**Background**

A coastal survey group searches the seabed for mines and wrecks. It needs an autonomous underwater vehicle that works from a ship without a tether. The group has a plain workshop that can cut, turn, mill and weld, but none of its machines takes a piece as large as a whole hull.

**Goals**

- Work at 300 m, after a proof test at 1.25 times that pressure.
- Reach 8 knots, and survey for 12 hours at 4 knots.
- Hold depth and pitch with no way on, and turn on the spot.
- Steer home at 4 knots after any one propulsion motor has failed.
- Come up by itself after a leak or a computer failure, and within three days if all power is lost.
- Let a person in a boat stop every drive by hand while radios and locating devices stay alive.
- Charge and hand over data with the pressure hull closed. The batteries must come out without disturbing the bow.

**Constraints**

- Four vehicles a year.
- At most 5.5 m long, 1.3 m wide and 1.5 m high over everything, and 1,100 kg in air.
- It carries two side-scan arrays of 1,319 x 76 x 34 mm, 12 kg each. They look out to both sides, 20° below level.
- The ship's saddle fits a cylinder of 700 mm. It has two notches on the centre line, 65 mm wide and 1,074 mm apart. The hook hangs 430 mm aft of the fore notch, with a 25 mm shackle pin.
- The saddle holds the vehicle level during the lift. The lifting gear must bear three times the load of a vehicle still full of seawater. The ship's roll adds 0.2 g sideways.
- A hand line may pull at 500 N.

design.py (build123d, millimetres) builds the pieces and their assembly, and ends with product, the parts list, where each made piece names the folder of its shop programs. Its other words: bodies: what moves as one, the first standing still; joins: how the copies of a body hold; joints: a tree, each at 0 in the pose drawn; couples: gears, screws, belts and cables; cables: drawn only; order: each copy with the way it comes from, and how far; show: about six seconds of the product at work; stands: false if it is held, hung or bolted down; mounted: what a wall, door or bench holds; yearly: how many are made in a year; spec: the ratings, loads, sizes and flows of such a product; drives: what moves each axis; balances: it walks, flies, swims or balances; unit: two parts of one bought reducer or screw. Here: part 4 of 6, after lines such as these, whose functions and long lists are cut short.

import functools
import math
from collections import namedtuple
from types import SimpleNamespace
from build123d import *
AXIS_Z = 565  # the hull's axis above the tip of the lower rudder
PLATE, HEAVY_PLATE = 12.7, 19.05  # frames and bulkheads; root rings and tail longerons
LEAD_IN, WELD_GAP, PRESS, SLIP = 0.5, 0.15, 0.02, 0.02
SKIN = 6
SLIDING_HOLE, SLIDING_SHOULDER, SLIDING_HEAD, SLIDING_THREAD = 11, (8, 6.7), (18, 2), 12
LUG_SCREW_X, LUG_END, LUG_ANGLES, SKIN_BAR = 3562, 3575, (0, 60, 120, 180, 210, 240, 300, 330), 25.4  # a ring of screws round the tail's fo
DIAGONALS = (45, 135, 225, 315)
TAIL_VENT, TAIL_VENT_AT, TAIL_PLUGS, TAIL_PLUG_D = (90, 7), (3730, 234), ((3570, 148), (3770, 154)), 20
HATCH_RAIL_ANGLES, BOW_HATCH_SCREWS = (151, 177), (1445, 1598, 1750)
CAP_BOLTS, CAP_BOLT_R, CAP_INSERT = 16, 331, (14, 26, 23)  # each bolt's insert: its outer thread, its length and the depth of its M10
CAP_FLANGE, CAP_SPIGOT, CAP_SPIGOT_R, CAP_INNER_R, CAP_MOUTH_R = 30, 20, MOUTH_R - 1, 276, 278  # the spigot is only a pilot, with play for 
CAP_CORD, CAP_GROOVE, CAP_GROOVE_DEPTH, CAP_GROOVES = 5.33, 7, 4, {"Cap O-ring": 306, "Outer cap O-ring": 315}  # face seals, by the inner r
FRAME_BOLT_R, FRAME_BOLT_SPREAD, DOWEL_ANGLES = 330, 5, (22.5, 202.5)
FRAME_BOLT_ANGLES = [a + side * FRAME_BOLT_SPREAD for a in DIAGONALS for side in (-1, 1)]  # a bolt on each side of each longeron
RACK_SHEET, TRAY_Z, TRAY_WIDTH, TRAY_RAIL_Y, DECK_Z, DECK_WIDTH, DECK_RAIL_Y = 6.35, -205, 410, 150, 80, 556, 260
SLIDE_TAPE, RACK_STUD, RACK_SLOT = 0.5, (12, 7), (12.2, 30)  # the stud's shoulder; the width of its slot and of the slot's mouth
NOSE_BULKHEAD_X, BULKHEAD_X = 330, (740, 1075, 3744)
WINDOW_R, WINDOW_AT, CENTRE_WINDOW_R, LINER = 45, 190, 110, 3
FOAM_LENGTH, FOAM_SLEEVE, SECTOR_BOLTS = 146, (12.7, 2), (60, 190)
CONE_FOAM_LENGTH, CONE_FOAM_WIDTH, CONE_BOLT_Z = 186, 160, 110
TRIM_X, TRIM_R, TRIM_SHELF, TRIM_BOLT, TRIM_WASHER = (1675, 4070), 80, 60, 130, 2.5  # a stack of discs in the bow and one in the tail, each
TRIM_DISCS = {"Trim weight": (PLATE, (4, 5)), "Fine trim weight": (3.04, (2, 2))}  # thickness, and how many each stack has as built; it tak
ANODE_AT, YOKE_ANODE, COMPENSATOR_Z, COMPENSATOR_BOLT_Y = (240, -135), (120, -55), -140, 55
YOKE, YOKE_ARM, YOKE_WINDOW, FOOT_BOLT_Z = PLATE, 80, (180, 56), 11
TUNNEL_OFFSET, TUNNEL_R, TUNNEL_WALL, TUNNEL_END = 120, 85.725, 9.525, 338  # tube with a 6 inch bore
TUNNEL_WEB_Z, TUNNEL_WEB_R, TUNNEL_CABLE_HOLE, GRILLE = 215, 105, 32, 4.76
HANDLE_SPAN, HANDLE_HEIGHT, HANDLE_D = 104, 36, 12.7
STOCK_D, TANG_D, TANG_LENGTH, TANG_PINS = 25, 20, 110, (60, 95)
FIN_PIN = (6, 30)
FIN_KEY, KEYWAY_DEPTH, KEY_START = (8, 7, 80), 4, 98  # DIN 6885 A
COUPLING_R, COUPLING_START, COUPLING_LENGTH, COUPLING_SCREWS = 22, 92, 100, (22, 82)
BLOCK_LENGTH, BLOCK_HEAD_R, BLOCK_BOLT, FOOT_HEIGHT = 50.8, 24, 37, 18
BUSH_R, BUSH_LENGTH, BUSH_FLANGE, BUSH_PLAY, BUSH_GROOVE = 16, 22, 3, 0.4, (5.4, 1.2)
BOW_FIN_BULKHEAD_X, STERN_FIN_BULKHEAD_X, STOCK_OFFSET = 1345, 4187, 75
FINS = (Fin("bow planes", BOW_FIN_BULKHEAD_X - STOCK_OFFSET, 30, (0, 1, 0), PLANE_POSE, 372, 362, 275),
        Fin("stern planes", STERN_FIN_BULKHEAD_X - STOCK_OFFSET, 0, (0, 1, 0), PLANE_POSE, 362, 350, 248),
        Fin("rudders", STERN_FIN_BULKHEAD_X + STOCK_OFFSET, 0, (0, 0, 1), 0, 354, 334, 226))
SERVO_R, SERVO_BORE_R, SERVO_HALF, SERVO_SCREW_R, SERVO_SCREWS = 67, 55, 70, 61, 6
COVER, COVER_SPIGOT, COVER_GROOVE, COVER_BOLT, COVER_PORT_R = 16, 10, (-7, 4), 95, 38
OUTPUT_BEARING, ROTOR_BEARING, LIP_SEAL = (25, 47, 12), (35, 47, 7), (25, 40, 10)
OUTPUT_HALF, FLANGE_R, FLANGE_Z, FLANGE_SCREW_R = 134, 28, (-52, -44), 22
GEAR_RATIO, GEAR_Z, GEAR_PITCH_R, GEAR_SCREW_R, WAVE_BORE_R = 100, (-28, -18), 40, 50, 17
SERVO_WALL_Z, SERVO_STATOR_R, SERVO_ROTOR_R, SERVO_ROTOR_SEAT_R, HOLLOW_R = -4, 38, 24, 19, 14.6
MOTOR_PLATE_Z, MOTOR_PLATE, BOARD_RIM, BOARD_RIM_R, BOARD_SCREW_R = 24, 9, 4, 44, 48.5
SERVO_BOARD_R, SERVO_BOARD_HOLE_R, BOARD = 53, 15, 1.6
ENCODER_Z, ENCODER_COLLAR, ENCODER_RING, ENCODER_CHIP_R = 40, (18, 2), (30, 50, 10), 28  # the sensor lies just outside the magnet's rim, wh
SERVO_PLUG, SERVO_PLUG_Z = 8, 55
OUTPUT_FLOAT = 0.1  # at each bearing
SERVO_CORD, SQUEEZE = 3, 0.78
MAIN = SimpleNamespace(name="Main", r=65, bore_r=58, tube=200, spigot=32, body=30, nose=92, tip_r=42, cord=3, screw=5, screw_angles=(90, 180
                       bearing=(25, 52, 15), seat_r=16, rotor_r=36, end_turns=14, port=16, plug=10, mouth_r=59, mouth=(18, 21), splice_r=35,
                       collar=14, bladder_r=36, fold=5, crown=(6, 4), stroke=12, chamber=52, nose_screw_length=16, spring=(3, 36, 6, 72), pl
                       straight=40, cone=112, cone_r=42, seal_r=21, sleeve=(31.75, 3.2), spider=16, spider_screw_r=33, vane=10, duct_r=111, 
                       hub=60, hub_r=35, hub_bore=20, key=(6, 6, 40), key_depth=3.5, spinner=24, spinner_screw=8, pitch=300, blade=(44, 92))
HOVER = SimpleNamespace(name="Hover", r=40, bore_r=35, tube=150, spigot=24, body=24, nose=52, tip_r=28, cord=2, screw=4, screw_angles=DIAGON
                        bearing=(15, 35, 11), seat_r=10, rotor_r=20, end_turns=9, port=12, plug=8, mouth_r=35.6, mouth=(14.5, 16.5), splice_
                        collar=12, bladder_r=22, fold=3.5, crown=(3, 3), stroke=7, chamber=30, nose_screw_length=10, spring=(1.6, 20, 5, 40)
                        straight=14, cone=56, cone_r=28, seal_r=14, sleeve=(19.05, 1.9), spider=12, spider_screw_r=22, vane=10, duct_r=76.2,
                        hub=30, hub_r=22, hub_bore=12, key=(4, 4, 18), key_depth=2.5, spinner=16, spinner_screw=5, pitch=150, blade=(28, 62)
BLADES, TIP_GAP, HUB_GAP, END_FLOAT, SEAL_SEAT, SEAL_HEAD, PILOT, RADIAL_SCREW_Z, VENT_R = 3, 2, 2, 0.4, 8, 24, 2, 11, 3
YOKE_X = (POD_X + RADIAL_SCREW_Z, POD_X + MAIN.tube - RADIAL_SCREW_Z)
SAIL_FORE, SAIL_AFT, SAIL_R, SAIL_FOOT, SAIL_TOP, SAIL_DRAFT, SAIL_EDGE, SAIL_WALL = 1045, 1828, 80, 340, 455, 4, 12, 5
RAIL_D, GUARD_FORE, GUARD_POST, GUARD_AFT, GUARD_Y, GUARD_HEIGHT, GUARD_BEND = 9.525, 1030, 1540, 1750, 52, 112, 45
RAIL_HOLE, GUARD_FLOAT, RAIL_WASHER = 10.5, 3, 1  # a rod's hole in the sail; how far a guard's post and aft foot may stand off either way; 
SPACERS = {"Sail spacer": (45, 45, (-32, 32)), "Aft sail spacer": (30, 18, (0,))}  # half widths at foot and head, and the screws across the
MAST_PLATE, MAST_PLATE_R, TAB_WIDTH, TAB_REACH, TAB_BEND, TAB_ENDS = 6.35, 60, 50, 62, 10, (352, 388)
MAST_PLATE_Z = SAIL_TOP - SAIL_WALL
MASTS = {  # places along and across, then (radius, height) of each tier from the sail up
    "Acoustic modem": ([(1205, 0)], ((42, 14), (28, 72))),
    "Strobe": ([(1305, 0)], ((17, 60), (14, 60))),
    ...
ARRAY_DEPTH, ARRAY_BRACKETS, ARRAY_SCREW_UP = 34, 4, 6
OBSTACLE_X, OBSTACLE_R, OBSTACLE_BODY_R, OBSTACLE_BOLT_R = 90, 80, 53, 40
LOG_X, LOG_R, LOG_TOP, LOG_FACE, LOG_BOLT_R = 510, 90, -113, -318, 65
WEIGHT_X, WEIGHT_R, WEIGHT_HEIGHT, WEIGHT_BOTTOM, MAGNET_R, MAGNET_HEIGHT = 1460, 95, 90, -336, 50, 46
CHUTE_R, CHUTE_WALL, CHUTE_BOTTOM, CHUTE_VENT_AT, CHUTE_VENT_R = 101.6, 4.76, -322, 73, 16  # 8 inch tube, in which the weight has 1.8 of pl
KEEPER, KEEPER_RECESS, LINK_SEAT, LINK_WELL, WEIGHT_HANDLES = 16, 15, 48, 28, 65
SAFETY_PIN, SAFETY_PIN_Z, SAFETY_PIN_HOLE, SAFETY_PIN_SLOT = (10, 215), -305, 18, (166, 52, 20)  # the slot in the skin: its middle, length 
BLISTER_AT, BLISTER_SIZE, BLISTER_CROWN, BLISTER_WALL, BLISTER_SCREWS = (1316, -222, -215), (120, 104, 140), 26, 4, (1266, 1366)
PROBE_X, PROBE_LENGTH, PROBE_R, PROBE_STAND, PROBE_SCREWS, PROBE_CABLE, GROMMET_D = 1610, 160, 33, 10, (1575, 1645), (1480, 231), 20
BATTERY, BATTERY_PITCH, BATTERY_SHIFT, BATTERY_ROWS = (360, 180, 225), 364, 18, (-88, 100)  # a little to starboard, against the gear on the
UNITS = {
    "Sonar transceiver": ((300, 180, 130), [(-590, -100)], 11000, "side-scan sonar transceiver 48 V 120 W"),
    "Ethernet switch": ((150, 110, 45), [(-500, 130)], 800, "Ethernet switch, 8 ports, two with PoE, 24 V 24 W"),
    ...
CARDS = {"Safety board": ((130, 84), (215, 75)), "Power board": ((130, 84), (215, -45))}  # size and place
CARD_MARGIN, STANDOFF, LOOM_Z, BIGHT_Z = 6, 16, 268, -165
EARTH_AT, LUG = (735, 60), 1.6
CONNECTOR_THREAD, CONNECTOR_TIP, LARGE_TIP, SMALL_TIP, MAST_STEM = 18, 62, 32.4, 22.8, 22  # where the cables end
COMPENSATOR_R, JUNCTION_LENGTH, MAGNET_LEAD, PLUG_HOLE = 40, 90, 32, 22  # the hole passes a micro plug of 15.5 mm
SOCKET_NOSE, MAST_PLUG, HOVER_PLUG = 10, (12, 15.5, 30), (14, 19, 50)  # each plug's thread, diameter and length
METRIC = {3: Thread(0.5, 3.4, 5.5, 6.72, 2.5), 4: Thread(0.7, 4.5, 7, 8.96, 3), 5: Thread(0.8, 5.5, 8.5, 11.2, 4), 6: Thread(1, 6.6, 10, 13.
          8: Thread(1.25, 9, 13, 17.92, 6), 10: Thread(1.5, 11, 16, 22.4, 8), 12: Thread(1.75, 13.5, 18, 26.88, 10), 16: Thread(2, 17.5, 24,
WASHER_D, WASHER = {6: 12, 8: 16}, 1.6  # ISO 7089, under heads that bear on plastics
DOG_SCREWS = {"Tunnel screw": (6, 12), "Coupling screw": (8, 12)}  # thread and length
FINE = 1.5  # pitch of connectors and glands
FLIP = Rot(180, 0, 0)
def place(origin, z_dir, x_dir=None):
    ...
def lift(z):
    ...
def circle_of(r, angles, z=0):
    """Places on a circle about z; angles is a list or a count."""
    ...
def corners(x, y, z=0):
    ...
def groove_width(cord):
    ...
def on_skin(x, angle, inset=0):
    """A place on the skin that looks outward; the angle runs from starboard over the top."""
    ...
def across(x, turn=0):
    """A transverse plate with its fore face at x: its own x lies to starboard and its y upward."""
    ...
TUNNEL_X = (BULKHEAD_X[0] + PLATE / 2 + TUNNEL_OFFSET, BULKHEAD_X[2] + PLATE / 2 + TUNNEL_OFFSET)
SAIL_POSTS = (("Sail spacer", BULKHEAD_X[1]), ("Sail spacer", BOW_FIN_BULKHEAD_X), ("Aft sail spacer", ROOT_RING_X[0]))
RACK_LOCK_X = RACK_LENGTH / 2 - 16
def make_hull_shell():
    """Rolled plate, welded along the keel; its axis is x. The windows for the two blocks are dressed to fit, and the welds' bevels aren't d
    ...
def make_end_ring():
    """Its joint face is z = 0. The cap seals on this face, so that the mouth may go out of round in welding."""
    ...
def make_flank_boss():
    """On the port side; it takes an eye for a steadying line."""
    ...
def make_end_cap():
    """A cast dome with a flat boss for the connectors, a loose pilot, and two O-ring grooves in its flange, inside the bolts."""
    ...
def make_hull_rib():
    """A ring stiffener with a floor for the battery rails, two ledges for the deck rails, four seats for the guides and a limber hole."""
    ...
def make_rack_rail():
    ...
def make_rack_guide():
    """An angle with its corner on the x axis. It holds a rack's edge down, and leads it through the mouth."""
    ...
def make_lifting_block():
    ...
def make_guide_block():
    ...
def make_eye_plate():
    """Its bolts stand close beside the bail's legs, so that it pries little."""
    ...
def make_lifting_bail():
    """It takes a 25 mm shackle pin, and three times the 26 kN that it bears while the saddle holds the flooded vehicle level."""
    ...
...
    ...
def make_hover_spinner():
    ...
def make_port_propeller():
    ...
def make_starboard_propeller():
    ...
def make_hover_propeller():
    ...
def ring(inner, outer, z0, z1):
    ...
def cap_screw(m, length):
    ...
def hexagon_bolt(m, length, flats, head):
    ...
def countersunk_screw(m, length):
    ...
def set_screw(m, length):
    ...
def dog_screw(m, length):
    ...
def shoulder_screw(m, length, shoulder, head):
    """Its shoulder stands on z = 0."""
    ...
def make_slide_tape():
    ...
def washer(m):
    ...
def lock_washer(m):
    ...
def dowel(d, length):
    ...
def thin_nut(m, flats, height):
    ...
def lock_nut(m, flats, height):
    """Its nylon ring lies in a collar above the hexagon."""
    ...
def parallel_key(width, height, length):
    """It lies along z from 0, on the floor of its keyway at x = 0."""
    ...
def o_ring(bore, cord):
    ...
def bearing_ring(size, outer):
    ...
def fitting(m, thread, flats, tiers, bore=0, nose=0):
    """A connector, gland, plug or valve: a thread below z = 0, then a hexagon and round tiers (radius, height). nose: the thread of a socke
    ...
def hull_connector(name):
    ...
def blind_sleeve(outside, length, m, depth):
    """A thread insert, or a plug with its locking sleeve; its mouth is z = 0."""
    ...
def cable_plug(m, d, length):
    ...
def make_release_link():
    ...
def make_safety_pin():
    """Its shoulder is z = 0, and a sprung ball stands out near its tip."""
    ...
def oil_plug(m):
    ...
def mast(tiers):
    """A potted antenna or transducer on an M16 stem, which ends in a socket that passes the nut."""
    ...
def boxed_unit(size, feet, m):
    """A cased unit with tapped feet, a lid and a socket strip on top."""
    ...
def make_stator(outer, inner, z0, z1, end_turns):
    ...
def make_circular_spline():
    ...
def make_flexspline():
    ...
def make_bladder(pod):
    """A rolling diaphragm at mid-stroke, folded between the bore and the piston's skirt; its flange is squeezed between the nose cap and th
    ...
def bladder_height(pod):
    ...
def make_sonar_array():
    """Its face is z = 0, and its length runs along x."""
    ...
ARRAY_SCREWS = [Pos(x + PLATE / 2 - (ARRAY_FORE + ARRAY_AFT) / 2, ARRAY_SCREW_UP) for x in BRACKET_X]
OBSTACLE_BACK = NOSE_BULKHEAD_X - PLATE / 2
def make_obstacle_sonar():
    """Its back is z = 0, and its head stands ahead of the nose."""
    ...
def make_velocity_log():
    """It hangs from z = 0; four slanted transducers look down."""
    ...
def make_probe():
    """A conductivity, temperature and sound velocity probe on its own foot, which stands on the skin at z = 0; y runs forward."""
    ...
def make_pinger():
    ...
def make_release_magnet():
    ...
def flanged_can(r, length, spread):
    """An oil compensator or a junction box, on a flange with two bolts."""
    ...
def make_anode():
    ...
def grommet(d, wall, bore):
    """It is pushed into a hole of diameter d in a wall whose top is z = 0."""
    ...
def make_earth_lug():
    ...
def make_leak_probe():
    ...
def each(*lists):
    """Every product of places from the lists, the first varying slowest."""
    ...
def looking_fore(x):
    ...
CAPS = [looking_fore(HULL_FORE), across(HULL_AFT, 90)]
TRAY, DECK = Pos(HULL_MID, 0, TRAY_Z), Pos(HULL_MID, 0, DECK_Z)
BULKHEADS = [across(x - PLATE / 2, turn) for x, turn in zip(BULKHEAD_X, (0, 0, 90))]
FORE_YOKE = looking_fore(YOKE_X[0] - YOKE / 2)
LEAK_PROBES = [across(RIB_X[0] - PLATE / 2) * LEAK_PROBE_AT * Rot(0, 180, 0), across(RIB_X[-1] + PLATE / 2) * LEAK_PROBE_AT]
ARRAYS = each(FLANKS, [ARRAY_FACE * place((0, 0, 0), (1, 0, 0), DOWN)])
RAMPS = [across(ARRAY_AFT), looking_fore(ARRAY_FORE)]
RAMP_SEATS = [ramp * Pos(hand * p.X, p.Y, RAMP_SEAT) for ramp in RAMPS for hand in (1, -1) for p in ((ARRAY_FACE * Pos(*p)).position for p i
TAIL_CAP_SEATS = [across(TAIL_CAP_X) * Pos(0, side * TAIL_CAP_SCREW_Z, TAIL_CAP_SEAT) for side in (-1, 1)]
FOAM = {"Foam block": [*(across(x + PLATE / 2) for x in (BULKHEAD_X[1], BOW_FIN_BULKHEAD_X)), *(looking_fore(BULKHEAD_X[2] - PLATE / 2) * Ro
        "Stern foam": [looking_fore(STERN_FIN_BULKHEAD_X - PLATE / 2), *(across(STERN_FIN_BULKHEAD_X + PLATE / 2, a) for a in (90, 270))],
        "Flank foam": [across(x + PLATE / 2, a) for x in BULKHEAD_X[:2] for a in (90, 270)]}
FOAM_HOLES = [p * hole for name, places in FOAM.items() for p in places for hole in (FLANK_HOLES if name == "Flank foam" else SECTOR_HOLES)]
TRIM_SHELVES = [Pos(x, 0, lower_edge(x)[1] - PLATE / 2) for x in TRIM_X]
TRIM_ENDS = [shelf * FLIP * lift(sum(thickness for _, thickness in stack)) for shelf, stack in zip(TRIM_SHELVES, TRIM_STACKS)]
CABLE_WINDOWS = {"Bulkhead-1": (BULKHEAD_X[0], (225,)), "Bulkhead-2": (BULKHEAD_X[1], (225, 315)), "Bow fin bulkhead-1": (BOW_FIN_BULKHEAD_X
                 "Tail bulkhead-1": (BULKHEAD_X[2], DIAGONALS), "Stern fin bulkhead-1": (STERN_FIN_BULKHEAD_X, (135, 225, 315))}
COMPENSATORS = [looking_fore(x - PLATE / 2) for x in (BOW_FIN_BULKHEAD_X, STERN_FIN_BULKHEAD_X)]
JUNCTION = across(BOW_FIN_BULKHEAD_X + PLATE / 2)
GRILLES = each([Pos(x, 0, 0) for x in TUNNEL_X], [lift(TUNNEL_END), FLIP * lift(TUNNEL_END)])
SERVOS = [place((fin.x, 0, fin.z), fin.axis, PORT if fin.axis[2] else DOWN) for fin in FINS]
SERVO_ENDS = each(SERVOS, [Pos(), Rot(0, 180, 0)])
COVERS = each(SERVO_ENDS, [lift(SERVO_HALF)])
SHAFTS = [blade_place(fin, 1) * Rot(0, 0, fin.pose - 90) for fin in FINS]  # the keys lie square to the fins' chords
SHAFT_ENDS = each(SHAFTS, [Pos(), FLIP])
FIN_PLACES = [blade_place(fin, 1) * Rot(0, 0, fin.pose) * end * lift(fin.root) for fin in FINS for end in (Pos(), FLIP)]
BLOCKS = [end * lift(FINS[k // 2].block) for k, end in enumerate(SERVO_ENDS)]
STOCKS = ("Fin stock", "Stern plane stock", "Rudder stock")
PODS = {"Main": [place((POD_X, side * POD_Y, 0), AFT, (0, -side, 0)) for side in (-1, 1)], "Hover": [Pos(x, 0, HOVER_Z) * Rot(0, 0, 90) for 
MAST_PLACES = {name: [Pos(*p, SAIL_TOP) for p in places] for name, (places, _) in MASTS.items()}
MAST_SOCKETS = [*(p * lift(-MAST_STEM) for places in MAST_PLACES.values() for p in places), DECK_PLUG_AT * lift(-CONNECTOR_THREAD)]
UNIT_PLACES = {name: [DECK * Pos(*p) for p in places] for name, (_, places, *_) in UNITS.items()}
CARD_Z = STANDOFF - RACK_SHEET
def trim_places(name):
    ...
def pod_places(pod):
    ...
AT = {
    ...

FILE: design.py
    "Leak probe screw": each(LEAK_PROBES, [lift(8)]),
    "Battery tray": [TRAY],
    "Battery": each([TRAY], BATTERY_PLACES),
    "Battery bolt": each([TRAY], BATTERY_FEET, [lift(-RACK_SHEET) * FLIP]),
    "Electronics deck": [DECK],
    "Earth lug": [DECK * Pos(*EARTH_AT)],
    "Earth screw": [DECK * Pos(*EARTH_AT, LUG)],
    **UNIT_PLACES,
    "Unit screw": each([DECK], UNIT_FEET, [lift(-RACK_SHEET) * FLIP]),
    **{name: [DECK * Pos(*p, CARD_Z)] for name, (_, p) in CARDS.items()},
    "Standoff": each([DECK], CARD_FEET, [lift(-RACK_SHEET)]),
    "Card screw": each([DECK], CARD_FEET, [lift(CARD_Z + BOARD)]),
    "Rack screw": each([TRAY], TRAY_LOCKS[2:]) + each([DECK], corners(RACK_LOCK_X, DECK_RAIL_Y)),
    "Root ring": each(CAPS, [lift(CAP_FLANGE)]),
    "Frame bolt": each(CAPS, circle_of(FRAME_BOLT_R, FRAME_BOLT_ANGLES, CAP_FLANGE + HEAVY_PLATE)),
    "Bulkhead": BULKHEADS[:2],
    "Tail bulkhead": BULKHEADS[2:],
    **{name: [brace_plane(name, side).location for side in (-1, 1)] for name in BRACES},
    "Nose bulkhead": [across(NOSE_BULKHEAD_X - PLATE / 2)],
    "Bow fin bulkhead": [across(BOW_FIN_BULKHEAD_X - PLATE / 2)],
    "Stern fin bulkhead": [across(STERN_FIN_BULKHEAD_X - PLATE / 2)],
    "Bow longeron": [Rot(a, 0, 0) for a in DIAGONALS],
    "Tail longeron": [Rot(a, 0, 0) for a in DIAGONALS],
    "Hatch rail": [Rot(a, 0, 0) for a in HATCH_RAIL_ANGLES],
    "Skin lug": [Rot(a, 0, 0) for a in LUG_ANGLES],
    "Fore yoke": [across(YOKE_X[0] - YOKE / 2)],
    "Aft yoke": [across(YOKE_X[1] - YOKE / 2)],
    "Log shelf": [Pos(LOG_X, 0, LOG_TOP)],
    "Weight shelf": [Pos(WEIGHT_X, 0, WEIGHT_SHELF_Z)],
    "Weight guide": [Pos(WEIGHT_X, 0, SAFETY_PIN_Z)],
    "Bow trim shelf": TRIM_SHELVES[:1],
    "Tail trim shelf": TRIM_SHELVES[1:],
    "Socket plate": [SOCKET_PLATE_AT],
    **{name: [SOCKET_PLATE_AT * p] for name, p in SERVICE_SOCKETS.items()},
    "Window liner": [across(x - PLATE / 2) * p for x, angles in CABLE_WINDOWS.values() for p in circle_of(WINDOW_AT, angles)],
    "Tunnel web": [Pos(x, 0, side * TUNNEL_WEB_Z - PLATE / 2) for x in TUNNEL_X for side in (-1, 1)],
    "Tunnel": [Pos(x, 0, 0) for x in TUNNEL_X],
    "Tunnel screw": each([Pos(x, 0, 0) for x in TUNNEL_X], TUNNEL_SCREWS, [lift(DOG_SCREWS["Tunnel screw"][1] - 3 - TUNNEL_WALL - HOVER.vane_play)]),
    "Grille": GRILLES,
    "Grille screw": each(GRILLES, GRILLE_SCREWS, [lift(GRILLE)]),
    "Stern handle": [GRILLES[2] * lift(GRILLE)],
    "Handle screw": [GRILLES[2] * Pos(side * HANDLE_SPAN / 2, 0) * FLIP for side in (-1, 1)],
    **FOAM,
    "Foam sleeve": FOAM_HOLES,
    "Foam washer": each(FOAM_HOLES, [lift(FOAM_LENGTH)]) + each([FORE_YOKE], CONE_BOLTS, [lift(CONE_FOAM_LENGTH)]),
    "Foam bolt": each(FOAM_HOLES, [lift(FOAM_LENGTH + 2)]),
    "Cone foam": [FORE_YOKE],
    "Cone sleeve": each([FORE_YOKE], CONE_BOLTS),
    "Cone bolt": each([FORE_YOKE], CONE_BOLTS, [lift(CONE_FOAM_LENGTH + 2)]),
    **{name: trim_places(name) for name in TRIM_DISCS},
    "Trim bolt": each(TRIM_SHELVES, [lift(PLATE)]),
    "Trim washer": TRIM_ENDS,
    "Trim nut": each(TRIM_ENDS, [lift(TRIM_WASHER)]),
    "Compensator": each(COMPENSATORS, [Pos(0, COMPENSATOR_Z)]),
    "Junction box": [JUNCTION],
    "Can screw": each(COMPENSATORS, COMPENSATOR_FEET, [lift(8)]) + each([JUNCTION], JUNCTION_FEET, [lift(8)]),
    "Release magnet": [Pos(WEIGHT_X, 0, WEIGHT_SHELF_Z)],
    "Magnet bolt": [Pos(WEIGHT_X, 0, WEIGHT_SHELF_Z + PLATE)],
    "Drop weight": [Pos(WEIGHT_X, 0, WEIGHT_BOTTOM)],
    "Keeper": [Pos(WEIGHT_X, 0, KEEPER_Z)],
    "Release link": [Pos(WEIGHT_X, 0, WEIGHT_BOTTOM + LINK_SEAT) * FLIP],
    "Safety pin": [place((WEIGHT_X, CHUTE_R, SAFETY_PIN_Z), STARBOARD, AFT)],
    "Velocity log": [Pos(LOG_X, 0, LOG_TOP)],
    "Log bolt": each([Pos(LOG_X, 0, LOG_TOP + PLATE)], circle_of(LOG_BOLT_R, DIAGONALS)),
    "Obstacle sonar": [looking_fore(OBSTACLE_BACK)],
    "Obstacle sonar screw": each([across(OBSTACLE_BACK + PLATE)], circle_of(OBSTACLE_BOLT_R, 4)),
    "Sonar array": ARRAYS,
    "Array screw": each(ARRAYS, ARRAY_SCREWS, [lift(18 - ARRAY_DEPTH)]),
    "Right ramp": RAMPS,
    "Left ramp": RAMPS,
    "Ramp washer": RAMP_SEATS,
    "Ramp screw": each(RAMP_SEATS, [lift(WASHER)]),
    "Probe": [on_skin(PROBE_X, 225)],
    "Grommet": [on_skin(*PROBE_CABLE)],
    "Pinger": [on_skin(BLISTER_AT[0], 225)],
    "Flank screw": [on_skin(x, 225, -BLISTER_SEAT) for x in (BLISTER_AT[0], *BLISTER_SCREWS, *PROBE_SCREWS)],
    **{name: [Pos()] for name in ("Upper nose", "Lower nose", "Upper bow", "Lower bow", "Port tail", "Starboard tail", "Blister", "Tail skid", "Sail", "Mast plate")},
    "Hatch": [SOCKET_PLATE_AT],
    "Hatch screw": each([SOCKET_PLATE_AT], HATCH_SCREWS),
    "Bow hatch": [BOW_HATCH_AT],
    "Bow hatch screw": BOW_HATCH_FIXED,
    "Hatch sliding screw": BOW_HATCH_SLIDING,
    "Skin screw": SKIN_SCREWS,
    "Sliding screw": [on_skin(*seat) for seat in SLIDING_SEATS],
    "Tail plug": [on_skin(*p) for p in TAIL_PLUGS],
    "Tail cap": [across(TAIL_CAP_X)],
    "Tail cap washer": TAIL_CAP_SEATS,
    "Tail cap bolt": each(TAIL_CAP_SEATS, [lift(WASHER)]),
    "Skid washer": SKID_SCREWS,
    "Skid screw": each(SKID_SCREWS, [lift(WASHER)]),
    **{name: [across(x - PLATE / 2) for kind, x in SAIL_POSTS if kind == name] for name in SPACERS},
    "Sail screw": SAIL_SCREWS,
    **MAST_PLACES,
    "Mast nut": each([p for places in MAST_PLACES.values() for p in places], [lift(-SAIL_WALL - MAST_PLATE) * FLIP]) + [DECK_PLUG_AT * lift(-MAST_PLATE) * FLIP],
    "Mast plug": MAST_SOCKETS,
    "Guard rail": [Pos((GUARD_FORE + GUARD_AFT) / 2, side * GUARD_Y, MAST_PLATE_Z) for side in (-1, 1)],
    "Guard post": POST_FEET,
    "Tow loop": [TOW_LOOP_AT],
    "Rail washer": each(SLOTTED_FEET, [lift(-MAST_PLATE) * FLIP]),
    "Rail screw": each(SLOTTED_FEET, [lift(-MAST_PLATE - RAIL_WASHER) * FLIP]) + each(FORE_FEET + TOW_LOOP_FEET, [lift(-MAST_PLATE) * FLIP]),  # tightened to 3 N m
    "Deck plug": [DECK_PLUG_AT],
    **{name: SERVOS for name in ("Servo housing", "Servo stator", "Servo rotor", "Rotor shaft", "Wave generator", "Circular spline")},
    "Servo cover": COVERS,
    "Cover O-ring": each(COVERS, [lift(COVER_GROOVE[0] + groove_width(SERVO_CORD) / 2)]),
    "Lip seal": each(COVERS, [lift(OUTPUT_BEARING[2] + OUTPUT_FLOAT - COVER_SPIGOT + 1)]),
    "Cover screw": each(COVERS, COVER_SCREWS, [lift(COVER)]),
    "Servo connector": each(COVERS[0::2], [COVER_PORT]),
    "Oil nipple": each(COVERS[1::2], [COVER_PORT]),
    "Servo oil plug": each(SERVOS, SERVO_PLUGS),
    **{f"Output bearing {part}": each(SERVO_ENDS, [lift(SPIGOT_END)]) for part in ("inner", "outer")},
    **{f"Rotor bearing {part}": each(SERVOS, [lift(z) for z in SERVO_BEARING_Z]) for part in ("inner", "outer")},
    "Gear screw": each(SERVOS, GEAR_SCREWS, [lift(GEAR_Z[0]) * FLIP]),
    "Motor plate": each(SERVOS, [lift(MOTOR_PLATE_Z)]),
    "Servo board": each(SERVOS, [lift(SERVO_BOARD_Z)]),
    "Board screw": each(SERVOS, BOARD_SCREWS, [lift(SERVO_BOARD_Z + BOARD)]),
    "Output shaft": SHAFTS,
    "Flexspline": SHAFTS,
    "Flange screw": each(SHAFTS, FLANGE_SCREWS, [lift(FLANGE_Z[0]) * FLIP]),
    "Encoder hub": each(SHAFTS, [lift(ENCODER_Z)]),
    "Encoder ring": each(SHAFTS, [lift(ENCODER_Z + ENCODER_COLLAR[1])]),
    "Servo bolt": each(COVERS, foot_bolts(COVER_BOLT, COVER / 2)),
    "Fin key": each(SHAFT_ENDS, [Pos(STOCK_D / 2 - KEYWAY_DEPTH, 0, KEY_START)]),
    "Coupling": each(SHAFT_ENDS, [lift(COUPLING_START)]),
    "Coupling screw": each(SHAFT_ENDS, [lift(COUPLING_START)], COUPLING_SCREW_PLACES, [lift(STOCK_D / 2 + DOG_SCREWS["Coupling screw"][1] - 4 - COUPLING_R)]),
    "Pillow block": BLOCKS,
    "Stock bush": each(BLOCKS, [lift(BLOCK_LENGTH), FLIP]),
    "Bush screw": each(BLOCKS, BUSH_SCREWS, [lift(BUSH_R - BUSH_GROOVE[1] + 8 - BLOCK_HEAD_R)]),
    "Block bolt": each(BLOCKS, foot_bolts(BLOCK_BOLT, BLOCK_LENGTH / 2)),
    **{name: each(SHAFT_ENDS[2 * k:2 * k + 2], [lift(FINS[k].root)]) for k, name in enumerate(STOCKS)},
    "Fin": FIN_PLACES,
    "Fin pin": each(FIN_PLACES, [place((0, -FIN_PIN[1] / 2, z), STARBOARD) for z in TANG_PINS]),
    "Starboard bow root": [blade_place(FINS[0], 1)],
    "Port bow root": [blade_place(FINS[0], -1)],
    "Stern plane root": [blade_place(FINS[1], side) for side in (1, -1)],
    **{name: [blade_place(FINS[2], side) for side in (1, -1)] for name in ("Rudder root", "Mirrored rudder root")},
    **pod_places(MAIN),
    **pod_places(HOVER),
    "Hover plug": each(PODS["Hover"], [connector_seat(HOVER) * lift(SMALL_TIP - SOCKET_NOSE) * FLIP]),
    "Port propeller": each(PODS["Main"][:1], [lift(levels(MAIN).hub)]),
    "Starboard propeller": each(PODS["Main"][1:], [lift(levels(MAIN).hub)]),
    "Hover propeller": each(PODS["Hover"], [lift(levels(HOVER).hub)]),
    "Duct": PODS["Main"],
    "Duct screw": each(PODS["Main"], DUCT_SCREWS),
    "Foot bolt": each([across(x - YOKE / 2) for x in YOKE_X], FOOT_BOLTS),
}


def placed(name, piece):
    return [lift(AXIS_Z) * p * piece for p in AT[name]]


def pod_stator(pod):
    return make_stator(pod.bore_r - pod.play, pod.rotor_r + 1, pod.spigot + 2, levels(pod).aft_bearing - 2, pod.end_turns - 2)


def pod_rotor(pod):
    return ring(pod.seat_r, pod.rotor_r, pod.spigot + pod.end_turns, levels(pod).aft_bearing - pod.end_turns)


def seal_seat(pod):
    return ring(pod.bearing[0] / 2 + 1, pod.seal_r + 2 + PRESS, levels(pod).seal, levels(pod).seal + SEAL_SEAT)


def seal_head(pod):
    return ring(pod.bearing[0] / 2 - 2 * PRESS, pod.seal_r - 2, levels(pod).seal - SEAL_HEAD, levels(pod).seal)


def ring_bore(r, cord):
    return math.floor(2 * (r - SQUEEZE * cord) - cord / 10)


def face_ring_bore(name):
    """It is stretched a little onto the inner wall of its groove, where the sea presses it."""
    return 2 * CAP_GROOVES[name] - 2


def deck_unit(name):
    return boxed_unit(UNITS[name][0], unit_feet(UNITS[name][0]), 5)

CAP_SCREWS = {  # ISO 4762 in A4 stainless: thread and length. All screws are set in thread locker
    "Cap bolt": (10, 40), "Guide bolt": (12, 60), "Anode bolt": (12, 25), "Leak probe screw": (4, 16), "Battery bolt": (8, 20), "Unit screw": (5, 16),
    "Card screw": (3, 8), "Rack screw": (10, 25), "Frame bolt": (12, 45), "Grille screw": (3, 10), "Handle screw": (5, 12), "Can screw": (6, 20),
    "Magnet bolt": (10, 30), "Log bolt": (8, 30), "Obstacle sonar screw": (6, 25), "Array screw": (6, 30), "Ramp screw": (6, 35), "Flank screw": (6, 50),
    "Tail cap bolt": (8, 60), "Skid screw": (6, 60), "Sail screw": (6, 20), "Rail screw": (5, 16), "Earth screw": (5, 8), "Cover screw": (5, 25), "Gear screw": (4, 20),
    "Board screw": (4, 25), "Flange screw": (4, 16), "Servo bolt": (8, 30), "Block bolt": (8, 30), "Foot bolt": (8, 110), "Main spinner screw": (8, 30),
    "Hover spinner screw": (5, 20),
}
SUNK_SCREWS = {  # ISO 10642
    "Main nose screw": (4, MAIN.nose_screw_length), "Hover nose screw": (4, HOVER.nose_screw_length), "Duct screw": (5, 45), "Bow hatch screw": (6, 20), "Skin screw": (6, 20),
    "Hatch screw": (6, 60), "Main tube screw": (5, 20), "Hover tube screw": (4, 12), "Main spider screw": (5, 25), "Hover spider screw": (4, 20),
}
EYE_BOLT = (16, 45)

if __name__ == "__main__":
    assembly = Compound(children=[
        *placed("Hull shell", make_hull_shell()),  # Hull shell
        *placed("End ring", make_end_ring()),  # End ring
        *placed("Hull rib", make_hull_rib()),  # Hull rib
        *placed("Rack rail", make_rack_rail()),  # Rack rail
        *placed("Rack guide", make_rack_guide()),  # Rack guide
        *placed("Lifting block", make_lifting_block()),  # Lifting block
        *placed("Guide block", make_guide_block()),  # Guide block
        *placed("Flank boss", make_flank_boss()),  # Flank boss
        *placed("Sonar bracket", make_sonar_bracket()),  # Sonar bracket
        *placed("Sonar roof", make_sonar_roof()),  # Sonar roof
        *placed("Sonar floor", make_sonar_floor()),  # Sonar floor
        *placed("End cap", make_end_cap()),  # End cap
        *placed("Eye plate", make_eye_plate()),  # Eye plate
        *placed("Lifting bail", make_lifting_bail()),  # Lifting bail
        *placed("Guide post", make_guide_post()),  # Guide post
        *placed("Battery tray", make_battery_tray()),  # Battery tray
        *placed("Electronics deck", make_electronics_deck()),  # Electronics deck
        *placed("Mast plate", make_mast_plate()),  # Mast plate
        *placed("Main sleeve", make_main_sleeve()),  # Main sleeve
        *placed("Hover sleeve", make_hover_sleeve()),  # Hover sleeve
        *placed("Safety board", make_safety_board()),  # Safety board
        *placed("Power board", make_power_board()),  # Power board
        *placed("Servo board", make_servo_board()),  # Servo board
        *placed("Root ring", make_root_ring()),  # Root ring
        *placed("Bulkhead", make_bulkhead()),  # Bulkhead
        *placed("Tail bulkhead", make_tail_bulkhead()),  # Tail bulkhead
        *placed("Nose bulkhead", make_nose_bulkhead()),  # Nose bulkhead
        *placed("Bow fin bulkhead", make_bow_fin_bulkhead()),  # Bow fin bulkhead
        *placed("Stern fin bulkhead", make_stern_fin_bulkhead()),  # Stern fin bulkhead
        *placed("Bow longeron", make_bow_longeron()),  # Bow longeron
        *placed("Tail longeron", make_tail_longeron()),  # Tail longeron
        *placed("Hatch rail", make_hatch_rail()),  # Hatch rail
        *placed("Skin lug", make_skin_lug()),  # Skin lug
        *placed("Root brace", make_root_brace()),  # Root brace
        *placed("Plane brace", make_plane_brace()),  # Plane brace
        *placed("Tunnel brace", make_tunnel_brace()),  # Tunnel brace
        *placed("Tail brace", make_tail_brace()),  # Tail brace
        *placed("Fore yoke", make_fore_yoke()),  # Fore yoke
        *placed("Aft yoke", make_aft_yoke()),  # Aft yoke
        *placed("Log shelf", make_log_shelf()),  # Log shelf
        *placed("Weight shelf", make_weight_shelf()),  # Weight shelf
        *placed("Weight guide", make_weight_guide()),  # Weight guide
        *placed("Bow trim shelf", make_bow_trim_shelf()),  # Bow trim shelf
        *placed("Tail trim shelf", make_tail_trim_shelf()),  # Tail trim shelf
        *placed("Socket plate", make_socket_plate()),  # Socket plate
        *placed("Tunnel web", make_tunnel_web()),  # Tunnel web
        *placed("Tunnel", make_tunnel()),  # Tunnel
        *placed("Foam sleeve", make_foam_sleeve()),  # Foam sleeve
        *placed("Cone sleeve", make_cone_sleeve()),  # Cone sleeve
        *placed("Sail spacer", make_sail_spacer()),  # Sail spacer
        *placed("Aft sail spacer", make_aft_sail_spacer()),  # Aft sail spacer
        *placed("Grille", make_grille()),  # Grille
        *placed("Stern handle", make_stern_handle()),  # Stern handle
        *placed("Foam block", make_foam_block()),  # Foam block
        *placed("Stern foam", make_stern_foam()),  # Stern foam
        *placed("Flank foam", make_flank_foam()),  # Flank foam
        *placed("Cone foam", make_cone_foam()),  # Cone foam
        *placed("Trim weight", make_trim_weight()),  # Trim weight
        *placed("Fine trim weight", make_fine_trim_weight()),  # Fine trim weight
        *placed("Drop weight", make_drop_weight()),  # Drop weight
        *placed("Keeper", make_keeper()),  # Keeper
        *placed("Upper nose", make_upper_nose()),  # Upper nose
        *placed("Lower nose", make_lower_nose()),  # Lower nose
        *placed("Upper bow", make_upper_bow()),  # Upper bow
        *placed("Lower bow", make_lower_bow()),  # Lower bow
        *placed("Port tail", make_port_tail()),  # Port tail
        *placed("Starboard tail", make_starboard_tail()),  # Starboard tail
        *placed("Hatch", make_hatch()),  # Hatch
        *placed("Bow hatch", make_bow_hatch()),  # Bow hatch
        *placed("Sail", make_sail()),  # Sail
        *placed("Right ramp", make_right_ramp()),  # Right ramp
        *placed("Left ramp", make_left_ramp()),  # Left ramp
        *placed("Blister", make_blister()),  # Blister
        *placed("Tail cap", make_tail_cap()),  # Tail cap
        *placed("Duct", make_duct()),  # Duct
        *placed("Tail skid", make_tail_skid()),  # Tail skid
        *placed("Guard rail", make_guard_rail()),  # Guard rail
        *placed("Guard post", make_guard_post()),  # Guard post
        *placed("Tow loop", make_tow_loop()),  # Tow loop
        *placed("Servo housing", make_servo_housing()),  # Servo housing
        *placed("Servo cover", make_servo_cover()),  # Servo cover
        *placed("Motor plate", make_motor_plate()),  # Motor plate
        *placed("Encoder hub", make_encoder_hub()),  # Encoder hub
        *placed("Pillow block", make_pillow_block()),  # Pillow block
        *placed("Rotor shaft", make_rotor_shaft()),  # Rotor shaft
        *placed("Output shaft", make_output_shaft()),  # Output shaft
        *placed("Coupling", make_coupling()),  # Coupling
        *placed("Fin stock", make_fin_stock()),  # Fin stock
        *placed("Stern plane stock", make_stern_plane_stock()),  # Stern plane stock
        *placed("Rudder stock", make_rudder_stock()),  # Rudder stock
        *placed("Stock bush", make_stock_bush()),  # Stock bush
        *placed("Fin", make_fin()),  # Fin
        *placed("Starboard bow root", make_starboard_bow_root()),  # Starboard bow root
        *placed("Port bow root", make_port_bow_root()),  # Port bow root
        *placed("Stern plane root", make_stern_plane_root()),  # Stern plane root
        *placed("Rudder root", make_rudder_root()),  # Rudder root
        *placed("Mirrored rudder root", make_mirrored_rudder_root()),  # Mirrored rudder root
        *placed("Main tube", make_main_tube()),  # Main tube
        *placed("Main body", make_main_body()),  # Main body
        *placed("Main cone", make_main_cone()),  # Main cone
        *placed("Main spider", make_main_spider()),  # Main spider
        *placed("Main spinner", make_main_spinner()),  # Main spinner
        *placed("Main nose", make_main_nose()),  # Main nose
        *placed("Main piston", make_main_piston()),  # Main piston
        *placed("Main spring", make_main_spring()),  # Main spring
        *placed("Main shaft", make_main_shaft()),  # Main shaft
        *placed("Hover tube", make_hover_tube()),  # Hover tube
        *placed("Hover body", make_hover_body()),  # Hover body
        *placed("Hover cone", make_hover_cone()),  # Hover cone
        *placed("Hover spider", make_hover_spider()),  # Hover spider
        *placed("Hover spinner", make_hover_spinner()),  # Hover spinner
        *placed("Hover nose", make_hover_nose()),  # Hover nose
        *placed("Hover piston", make_hover_piston()),  # Hover piston
        *placed("Hover spring", make_hover_spring()),  # Hover spring
        *placed("Hover shaft", make_hover_shaft()),  # Hover shaft
        *placed("Port propeller", make_port_propeller()),  # Port propeller
        *placed("Starboard propeller", make_starboard_propeller()),  # Starboard propeller
        *placed("Hover propeller", make_hover_propeller()),  # Hover propeller
        *placed("Cap O-ring", o_ring(face_ring_bore("Cap O-ring"), CAP_CORD)),  # Cap O-ring
        *placed("Outer cap O-ring", o_ring(face_ring_bore("Outer cap O-ring"), CAP_CORD)),  # Outer cap O-ring
        *placed("Cap insert", blind_sleeve(*CAP_INSERT[:2], 10, CAP_INSERT[2])),  # Cap insert
        *placed("Frame dowel", dowel(10, 24)),  # Frame dowel
        *placed("Hull connector", hull_connector("Hull connector")),  # Hull connector
        *placed("Thruster connector", hull_connector("Thruster connector")),  # Thruster connector
        *placed("Charge connector", hull_connector("Charge connector")),  # Charge connector
        *placed("Tunnel connector", hull_connector("Tunnel connector")),  # Tunnel connector
        *placed("Sail connector", hull_connector("Sail connector")),  # Sail connector
        *placed("Ethernet connector", hull_connector("Ethernet connector")),  # Ethernet connector
        *placed("Array connector", hull_connector("Array connector")),  # Array connector
        *placed("Probe connector", hull_connector("Probe connector")),  # Probe connector
        *placed("Switch connector", hull_connector("Switch connector")),  # Switch connector
        *placed("Magnet connector", hull_connector("Magnet connector")),  # Magnet connector
        *placed("Antenna connector", fitting(20, CONNECTOR_THREAD, 27, ((13, 54),))),  # Antenna connector
        *placed("Depth sensor", fitting(20, 18, 27, ((16, 40),))),  # Depth sensor
        *placed("Depth switch", fitting(20, 18, 27, ((14, 24),))),  # Depth switch
        *placed("Vacuum port", fitting(20, 18, 27, ((9, 18),))),  # Vacuum port
        *placed("Relief valve", fitting(20, 18, 27, ((12, 26),))),  # Relief valve
        *placed("Anode", make_anode()),  # Anode
        *placed("Leak probe", make_leak_probe()),  # Leak probe
        *placed("Battery", boxed_unit(BATTERY, [Pos(side * (BATTERY[0] / 2 - 40), 0) for side in (-1, 1)], 8)),  # Battery
        *placed("Sonar transceiver", deck_unit("Sonar transceiver")),  # Sonar transceiver
        *placed("Ethernet switch", deck_unit("Ethernet switch")),  # Ethernet switch
        *placed("WLAN radio", deck_unit("WLAN radio")),  # WLAN radio
        *placed("UHF modem", deck_unit("UHF modem")),  # UHF modem
        *placed("Hover driver", deck_unit("Hover driver")),  # Hover driver
        *placed("Computer", deck_unit("Computer")),  # Computer
        *placed("Inertial unit", deck_unit("Inertial unit")),  # Inertial unit
        *placed("48 V converter", deck_unit("48 V converter")),  # 48 V converter
        *placed("24 V converter", deck_unit("24 V converter")),  # 24 V converter
        *placed("Servo converter", deck_unit("Servo converter")),  # Servo converter
        *placed("Emergency battery", deck_unit("Emergency battery")),  # Emergency battery
        *placed("Emergency charger", deck_unit("Emergency charger")),  # Emergency charger
        *placed("Battery manager", deck_unit("Battery manager")),  # Battery manager
        *placed("Charge contactor", deck_unit("Charge contactor")),  # Charge contactor
        *placed("Contactor", deck_unit("Contactor")),  # Contactor
        *placed("Hotel contactor", deck_unit("Hotel contactor")),  # Hotel contactor
        *placed("Fuse block", deck_unit("Fuse block")),  # Fuse block
        *placed("Main driver", deck_unit("Main driver")),  # Main driver
        *placed("Standoff", ring(1.5, 2.1, 0, STANDOFF)),  # Standoff
        *placed("Slide tape", make_slide_tape()),  # Slide tape
        *placed("Rack stud", shoulder_screw(10, 16, RACK_STUD, (24, 5))),  # Rack stud
        *placed("Sliding screw", shoulder_screw(6, SLIDING_THREAD, SLIDING_SHOULDER, SLIDING_HEAD)),  # Sliding screw
        *placed("Hatch sliding screw", shoulder_screw(6, SLIDING_THREAD, SLIDING_SHOULDER, SLIDING_HEAD)),  # Hatch sliding screw
        *placed("Tail cap washer", washer(8)),  # Tail cap washer
        *placed("Skid washer", washer(6)),  # Skid washer
        *placed("Ramp washer", washer(6)),  # Ramp washer
        *placed("Grommet", grommet(GROMMET_D, SKIN, 6)),  # Grommet
        *placed("Tail plug", grommet(TAIL_PLUG_D, SKIN, 0)),  # Tail plug
        *placed("Earth lug", make_earth_lug()),  # Earth lug
        *placed("Window liner", ring(WINDOW_R - LINER, WINDOW_R, 0, PLATE)),  # Window liner
        *placed("Charging socket", fitting(20, CONNECTOR_THREAD, 27, ((13, 30),))),  # Charging socket
        *placed("Data socket", fitting(20, CONNECTOR_THREAD, 27, ((13, 30),))),  # Data socket
        *placed("Power plug", fitting(20, CONNECTOR_THREAD, 27, ((10, 30),))),  # Power plug
        *placed("Foam bolt", hexagon_bolt(8, 160, 13, 5.3)),  # Foam bolt
        *placed("Cone bolt", hexagon_bolt(8, 200, 13, 5.3)),  # Cone bolt
        *placed("Foam washer", ring(4.2, 15, 0, 2)),  # Foam washer
        *placed("Trim bolt", hexagon_bolt(12, TRIM_BOLT, 18, 7.5)),  # Trim bolt
        *placed("Trim washer", ring(6.5, 12, 0, TRIM_WASHER)),  # Trim washer
        *placed("Trim nut", lock_nut(12, 18, 14.4)),  # Trim nut
        *placed("Compensator", flanged_can(COMPENSATOR_R, 170, COMPENSATOR_BOLT_Y)),  # Compensator
        *placed("Junction box", flanged_can(42, JUNCTION_LENGTH, JUNCTION_FEET[1].position.X)),  # Junction box
        *placed("Release magnet", make_release_magnet()),  # Release magnet
        *placed("Release link", make_release_link()),  # Release link
        *placed("Safety pin", make_safety_pin()),  # Safety pin
        *placed("Velocity log", make_velocity_log()),  # Velocity log
        *placed("Obstacle sonar", make_obstacle_sonar()),  # Obstacle sonar
        *placed("Sonar array", make_sonar_array()),  # Sonar array
        *placed("Probe", make_probe()),  # Probe
        *placed("Pinger", make_pinger()),  # Pinger
        *placed("Acoustic modem", mast(MASTS["Acoustic modem"][1])),  # Acoustic modem
        *placed("Strobe", mast(MASTS["Strobe"][1])),  # Strobe
        *placed("Transponder", mast(MASTS["Transponder"][1])),  # Transponder
        *placed("Radio beacon", mast(MASTS["Radio beacon"][1])),  # Radio beacon
        *placed("GNSS antenna", mast(MASTS["GNSS antenna"][1])),  # GNSS antenna
        *placed("WLAN antenna", mast(MASTS["WLAN antenna"][1])),  # WLAN antenna
        *placed("Whip antenna", mast(MASTS["Whip antenna"][1])),  # Whip antenna
        *placed("Mast nut", thin_nut(16, 24, 8)),  # Mast nut
        *placed("Mast plug", cable_plug(*MAST_PLUG)),  # Mast plug
        *placed("Deck plug", fitting(16, CONNECTOR_THREAD, 20, ((12, 12), (15, 39)), nose=MAST_PLUG[0])),  # Deck plug
        *placed("Servo stator", make_stator(SERVO_STATOR_R - 0.03, SERVO_ROTOR_R + 0.5, SERVO_WALL_Z + 1, MOTOR_PLATE_Z - 3, 4)),  # Servo stator
        *placed("Servo rotor", ring(SERVO_ROTOR_SEAT_R, SERVO_ROTOR_R, 0, 18)),  # Servo rotor
        *placed("Wave generator", ring(WAVE_BORE_R, GEAR_PITCH_R - 0.9, GEAR_Z[0] + 2, GEAR_Z[1] - 1)),  # Wave generator
        *placed("Circular spline", make_circular_spline()),  # Circular spline
        *placed("Flexspline", make_flexspline()),  # Flexspline
        *placed("Cover O-ring", o_ring(ring_bore(SERVO_BORE_R, SERVO_CORD), SERVO_CORD)),  # Cover O-ring
        *placed("Lip seal", ring(LIP_SEAL[0] / 2 - 0.3, LIP_SEAL[1] / 2 + 0.1, 0, LIP_SEAL[2])),  # Lip seal
        *placed("Servo connector", fitting(12, 9, 17, ((7.5, 18),))),  # Servo connector
        *placed("Oil nipple", fitting(12, 9, 17, ((4, 18),), bore=4)),  # Oil nipple
        *placed("Servo oil plug", oil_plug(SERVO_PLUG)),  # Servo oil plug
        *placed("Output bearing inner", bearing_ring(OUTPUT_BEARING, outer=False)),  # Output bearing inner
        *placed("Output bearing outer", bearing_ring(OUTPUT_BEARING, outer=True)),  # Output bearing outer
        *placed("Rotor bearing inner", bearing_ring(ROTOR_BEARING, outer=False)),  # Rotor bearing inner
        *placed("Rotor bearing outer", bearing_ring(ROTOR_BEARING, outer=True)),  # Rotor bearing outer
        *placed("Encoder ring", ring(ENCODER_RING[0] / 2, ENCODER_RING[1] / 2, 0, ENCODER_RING[2])),  # Encoder ring
        *placed("Fin key", parallel_key(*FIN_KEY)),  # Fin key
        *placed("Coupling screw", dog_screw(*DOG_SCREWS["Coupling screw"])),  # Coupling screw
        *placed("Bush screw", set_screw(5, 8)),  # Bush screw
        *placed("Fin pin", dowel(*FIN_PIN)),  # Fin pin
        *placed("Main stator", pod_stator(MAIN)),  # Main stator
        *placed("Main rotor", pod_rotor(MAIN)),  # Main rotor
        *placed("Main bladder", make_bladder(MAIN)),  # Main bladder
        *placed("Main seal seat", seal_seat(MAIN)),  # Main seal seat
        *placed("Main seal head", seal_head(MAIN)),  # Main seal head
        *placed("Main bearing inner", bearing_ring(MAIN.bearing, outer=False)),  # Main bearing inner
        *placed("Main bearing outer", bearing_ring(MAIN.bearing, outer=True)),  # Main bearing outer
        *placed("Main O-ring", o_ring(ring_bore(MAIN.bore_r, MAIN.cord), MAIN.cord)),  # Main O-ring
        *placed("Main key", parallel_key(*MAIN.key)),  # Main key
        *placed("Main connector", fitting(MAIN.port, 9, 22, ((10, 26),))),  # Main connector
        *placed("Main lock washer", lock_washer(MAIN.spinner_screw)),  # Main lock washer
        *placed("Main oil plug", oil_plug(MAIN.plug)),  # Main oil plug
        *placed("Hover stator", pod_stator(HOVER)),  # Hover stator
        *placed("Hover rotor", pod_rotor(HOVER)),  # Hover rotor
        *placed("Hover bladder", make_bladder(HOVER)),  # Hover bladder
        *placed("Hover seal seat", seal_seat(HOVER)),  # Hover seal seat
        *placed("Hover seal head", seal_head(HOVER)),  # Hover seal head
        *placed("Hover bearing inner", bearing_ring(HOVER.bearing, outer=False)),  # Hover bearing inner
        *placed("Hover bearing outer", bearing_ring(HOVER.bearing, outer=True)),  # Hover bearing outer
        *placed("Hover O-ring", o_ring(ring_bore(HOVER.bore_r, HOVER.cord), HOVER.cord)),  # Hover O-ring
        *placed("Hover key", parallel_key(*HOVER.key)),  # Hover key
        *placed("Hover connector", fitting(HOVER.port, 9, 17, ((8, 8), (HOVER_PLUG[0] / 2, SOCKET_NOSE)))),  # Hover connector
        *placed("Hover plug", cable_plug(*HOVER_PLUG)),  # Hover plug
        *placed("Hover lock washer", lock_washer(HOVER.spinner_screw)),  # Hover lock washer
        *placed("Hover oil plug", oil_plug(HOVER.plug)),  # Hover oil plug
        *placed("Cap bolt", cap_screw(*CAP_SCREWS["Cap bolt"])),  # Cap bolt
        *placed("Guide bolt", cap_screw(*CAP_SCREWS["Guide bolt"])),  # Guide bolt
        *placed("Anode bolt", cap_screw(*CAP_SCREWS["Anode bolt"])),  # Anode bolt
        *placed("Leak probe screw", cap_screw(*CAP_SCREWS["Leak probe screw"])),  # Leak probe screw
        *placed("Battery bolt", cap_screw(*CAP_SCREWS["Battery bolt"])),  # Battery bolt
        *placed("Unit screw", cap_screw(*CAP_SCREWS["Unit screw"])),  # Unit screw
        *placed("Card screw", cap_screw(*CAP_SCREWS["Card screw"])),  # Card screw
        *placed("Rack screw", cap_screw(*CAP_SCREWS["Rack screw"])),  # Rack screw
        *placed("Frame bolt", cap_screw(*CAP_SCREWS["Frame bolt"])),  # Frame bolt
        *placed("Grille screw", cap_screw(*CAP_SCREWS["Grille screw"])),  # Grille screw
        *placed("Handle screw", cap_screw(*CAP_SCREWS["Handle screw"])),  # Handle screw
        *placed("Can screw", cap_screw(*CAP_SCREWS["Can screw"])),  # Can screw
        *placed("Magnet bolt", cap_screw(*CAP_SCREWS["Magnet bolt"])),  # Magnet bolt
        *placed("Log bolt", cap_screw(*CAP_SCREWS["Log bolt"])),  # Log bolt
        *placed("Obstacle sonar screw", cap_screw(*CAP_SCREWS["Obstacle sonar screw"])),  # Obstacle sonar screw
        *placed("Array screw", cap_screw(*CAP_SCREWS["Array screw"])),  # Array screw
        *placed("Ramp screw", cap_screw(*CAP_SCREWS["Ramp screw"])),  # Ramp screw
        *placed("Flank screw", cap_screw(*CAP_SCREWS["Flank screw"])),  # Flank screw
        *placed("Tail cap bolt", cap_screw(*CAP_SCREWS["Tail cap bolt"])),  # Tail cap bolt
        *placed("Skid screw", cap_screw(*CAP_SCREWS["Skid screw"])),  # Skid screw
        *placed("Sail screw", cap_screw(*CAP_SCREWS["Sail screw"])),  # Sail screw
        *placed("Rail washer", ring(2.65, 5, 0, RAIL_WASHER)),  # Rail washer
        *placed("Rail screw", cap_screw(*CAP_SCREWS["Rail screw"])),  # Rail screw
        *placed("Earth screw", cap_screw(*CAP_SCREWS["Earth screw"])),  # Earth screw
        *placed("Cover screw", cap_screw(*CAP_SCREWS["Cover screw"])),  # Cover screw
        *placed("Gear screw", cap_screw(*CAP_SCREWS["Gear screw"])),  # Gear screw
        *placed("Board screw", cap_screw(*CAP_SCREWS["Board screw"])),  # Board screw
        *placed("Flange screw", cap_screw(*CAP_SCREWS["Flange screw"])),  # Flange screw
        *placed("Servo bolt", cap_screw(*CAP_SCREWS["Servo bolt"])),  # Servo bolt
        *placed("Block bolt", cap_screw(*CAP_SCREWS["Block bolt"])),  # Block bolt
        *placed("Foot bolt", cap_screw(*CAP_SCREWS["Foot bolt"])),  # Foot bolt
        *placed("Main spinner screw", cap_screw(*CAP_SCREWS["Main spinner screw"])),  # Main spinner screw
        *placed("Hover spinner screw", cap_screw(*CAP_SCREWS["Hover spinner screw"])),  # Hover spinner screw
        *placed("Main nose screw", countersunk_screw(*SUNK_SCREWS["Main nose screw"])),  # Main nose screw
        *placed("Hover nose screw", countersunk_screw(*SUNK_SCREWS["Hover nose screw"])),  # Hover nose screw
        *placed("Duct screw", countersunk_screw(*SUNK_SCREWS["Duct screw"])),  # Duct screw
        *placed("Eye bolt", countersunk_screw(*EYE_BOLT)),  # Eye bolt
        *placed("Skin screw", countersunk_screw(*SUNK_SCREWS["Skin screw"])),  # Skin screw
        *placed("Hatch screw", countersunk_screw(*SUNK_SCREWS["Hatch screw"])),  # Hatch screw
        *placed("Bow hatch screw", countersunk_screw(*SUNK_SCREWS["Bow hatch screw"])),  # Bow hatch screw
        *placed("Tunnel screw", dog_screw(*DOG_SCREWS["Tunnel screw"])),  # Tunnel screw
        *placed("Main tube screw", countersunk_screw(*SUNK_SCREWS["Main tube screw"])),  # Main tube screw
        *placed("Hover tube screw", countersunk_screw(*SUNK_SCREWS["Hover tube screw"])),  # Hover tube screw
        *placed("Main spider screw", countersunk_screw(*SUNK_SCREWS["Main spider screw"])),  # Main spider screw
        *placed("Hover spider screw", countersunk_screw(*SUNK_SCREWS["Hover spider screw"])),  # Hover spider screw
    ])


# ---------------------------------------------------------------- The product

YELLOW, YELLOW_PAINT, ORANGE, OLIVE, BLACK, WHITE = "#e8bc0c plastic", "#e8bc0c paint", "#d08a1c plastic", "#55562c paint", "black plastic", "white plastic"
ANODISED, BLACK_ANODISED, BARE, STAINLESS, DARK_PAINT, STEEL = "grey anodised aluminium", "black anodised aluminium", "aluminium", "stainless steel", "dark grey paint", "steel"
ZINC, GREEN, FOAM_FINISH = "zinc steel", "green plastic", "#e6dcb4 plastic"
MADE = [  # material, finish, pieces
    ("aluminium 6061-T6", YELLOW_PAINT, ["Hull shell", "End ring", "Hull rib", "Rack rail", "Rack guide", "Lifting block", "Guide block", "Flank boss", "Sonar bracket",
        "Sonar roof", "Sonar floor"]),
    ("aluminium A356", YELLOW_PAINT, ["End cap"]),
    ("alloy steel 42CrMo4", DARK_PAINT, ["Eye plate", "Lifting bail"]),
    ("aluminium 6061-T6", DARK_PAINT, ["Guide post"]),
    ("aluminium 5052-H32", BARE, ["Battery tray", "Electronics deck"]),
    ("aluminium 5052-H32", ANODISED, ["Mast plate"]),
    ("aluminium 6061-T6", BARE, ["Main sleeve", "Hover sleeve"]),
    ("FR4", GREEN, ["Safety board", "Power board", "Servo board"]),
    ("aluminium 6061-T6", ANODISED, ["Root ring", "Bulkhead", "Nose bulkhead", "Bow fin bulkhead", "Stern fin bulkhead", "Bow longeron", "Tail longeron", "Fore yoke",
        "Aft yoke", "Log shelf", "Weight shelf", "Socket plate", "Tunnel web", "Tunnel", "Foam sleeve", *SPACERS, "Tail bulkhead", *BRACES, "Cone sleeve",
        "Hatch rail", "Skin lug", "Weight guide", "Bow trim shelf", "Tail trim shelf"]),
    ("stainless steel 316", DARK_PAINT, ["Grille", "Stern handle"]),
    ("foam", FOAM_FINISH, [*FOAM, "Cone foam"]),
    ("mild steel S235", ZINC, [*TRIM_DISCS, "Drop weight", "Keeper"]),
    ("ASA", YELLOW, ["Upper nose", "Lower nose", "Upper bow", "Lower bow", "Port tail", "Starboard tail", "Hatch", "Bow hatch", "Sail", "Right ramp", "Left ramp"]),
    ("ASA", ORANGE, ["Blister"]),
    ("HDPE", YELLOW, ["Tail cap", "Duct"]),
    ("HDPE", BLACK, ["Tail skid"]),
    ("stainless steel 316", STAINLESS, ["Guard rail", "Guard post", "Tow loop"]),
    ("aluminium 6061-T6", BLACK_ANODISED, ["Servo housing", "Servo cover", "Motor plate", "Encoder hub", "Pillow block"]),
    ("steel C45", STEEL, ["Rotor shaft"]),
    ("stainless steel 316", STAINLESS, ["Output shaft", "Coupling", *STOCKS]),
    ("acetal (POM)", WHITE, ["Stock bush"]),
    ("acetal (POM)", BLACK, ["Fin"]),
    ("ASA", BLACK, ["Starboard bow root", "Port bow root", "Stern plane root", "Rudder root", "Mirrored rudder root"]),
    ("aluminium 6061-T6", YELLOW_PAINT, ["Main tube", "Main body", "Main cone", "Main spider", "Main spinner"]),
    ("aluminium 6061-T6", OLIVE, ["Main nose"]),
    ("acetal (POM)", WHITE, ["Main piston"]),
    ("stainless steel 304", STAINLESS, ["Main spring"]),
    ("stainless steel 316", STAINLESS, ["Main shaft"]),
    ("aluminium 6061-T6", BLACK_ANODISED, ["Hover tube", "Hover body", "Hover cone", "Hover spider", "Hover spinner", "Hover nose"]),
    ("acetal (POM)", WHITE, ["Hover piston"]),
    ("stainless steel 304", STAINLESS, ["Hover spring"]),
    ("stainless steel 316", STAINLESS, ["Hover shaft"]),
    ("aluminium A356", DARK_PAINT, ["Port propeller", "Starboard propeller", "Hover propeller"]),
]


def thread(m, z0, z1, male=False, pitch=0, at=Pos()):
    return {"male": male, "d": m, "pitch": pitch or METRIC[m].pitch, "from": list((at * lift(z0)).position), "to": list((at * lift(z1)).position)}


def bought(name, grams, finish=BLACK, material=None, threads=()):
    return {"bought": name, "grams": grams, "finish": finish, **({"material": material} if material else {}), **({"threads": list(threads)} if threads else {})}


def screwed_in(name, grams, m, length, finish=STAINLESS, pitch=FINE, more=()):
    return bought(name, grams, finish, threads=[thread(m, 0, -length, True, pitch), *more])


def socket_nose(m, start):
    return [thread(m, start, start - SOCKET_NOSE, True, 1)]

def bought_plug(name, grams, size):
    return bought(f"{name}, moulded on its lead, with a locking sleeve M{size[0]}x1", grams, "black rubber", threads=[thread(size[0], 0, -SOCKET_NOSE - 2, pitch=1)])


def bought_in_pod(pod, motor, stator, rotor, bearing, connector):
    seal = f"mechanical face seal {pod.bearing[0]} mm, carbide on graphite, with O-rings"
    parts = {"stator": bought(motor, stator, "copper"), "rotor": bought(motor, rotor, STEEL),
             "bladder": bought(f"rolling diaphragm, bore {2 * pod.bladder_r}, piston {2 * (pod.bladder_r - pod.fold):g}, {bladder_height(pod)} high", pod.bladder_r // 2, "black rubber", "rubber NBR"),
             "seal seat": bought(seal, 2 * pod.bearing[0], "dark grey plastic"), "seal head": bought(seal, 3 * pod.bearing[0], STAINLESS),
             "bearing inner": {"bought": bearing}, "bearing outer": {"bought": bearing}, "O-ring": {"bought": f"ORING {ring_bore(pod.bore_r, pod.cord)}x{pod.cord}", "material": "rubber NBR"},
             "key": {"bought": "parallel key DIN 6885 A {}x{}x{}".format(*pod.key), "material": "stainless steel 316", "finish": STAINLESS},
             "connector": screwed_in(f"subsea {connector} and 5 for signals, M{pod.port}x1.5 with O-ring", 5 * pod.port, pod.port, 9, "black rubber",
                                     more=socket_nose(HOVER_PLUG[0], SMALL_TIP) if pod is HOVER else ()),
             "lock washer": bought(f"wedge lock washer pair DIN 25201 M{pod.spinner_screw}", 1, STAINLESS, "stainless steel 316"),
             "oil plug": screwed_in(f"screw plug DIN 908 M{pod.plug}x1 with bonded seal", pod.plug - 2, pod.plug, 8, DARK_PAINT, 1)}
    return {f"{pod.name} {part}": entry for part, entry in parts.items()}


STRAIN_WAVE = "strain wave reducer, flat component set, size 32, 100:1"
SERVO_MOTOR = "frameless brushless motor 76 x 24 with Hall sensors, 24 V 60 W, 0.6 N m, 1.4 N m peak"
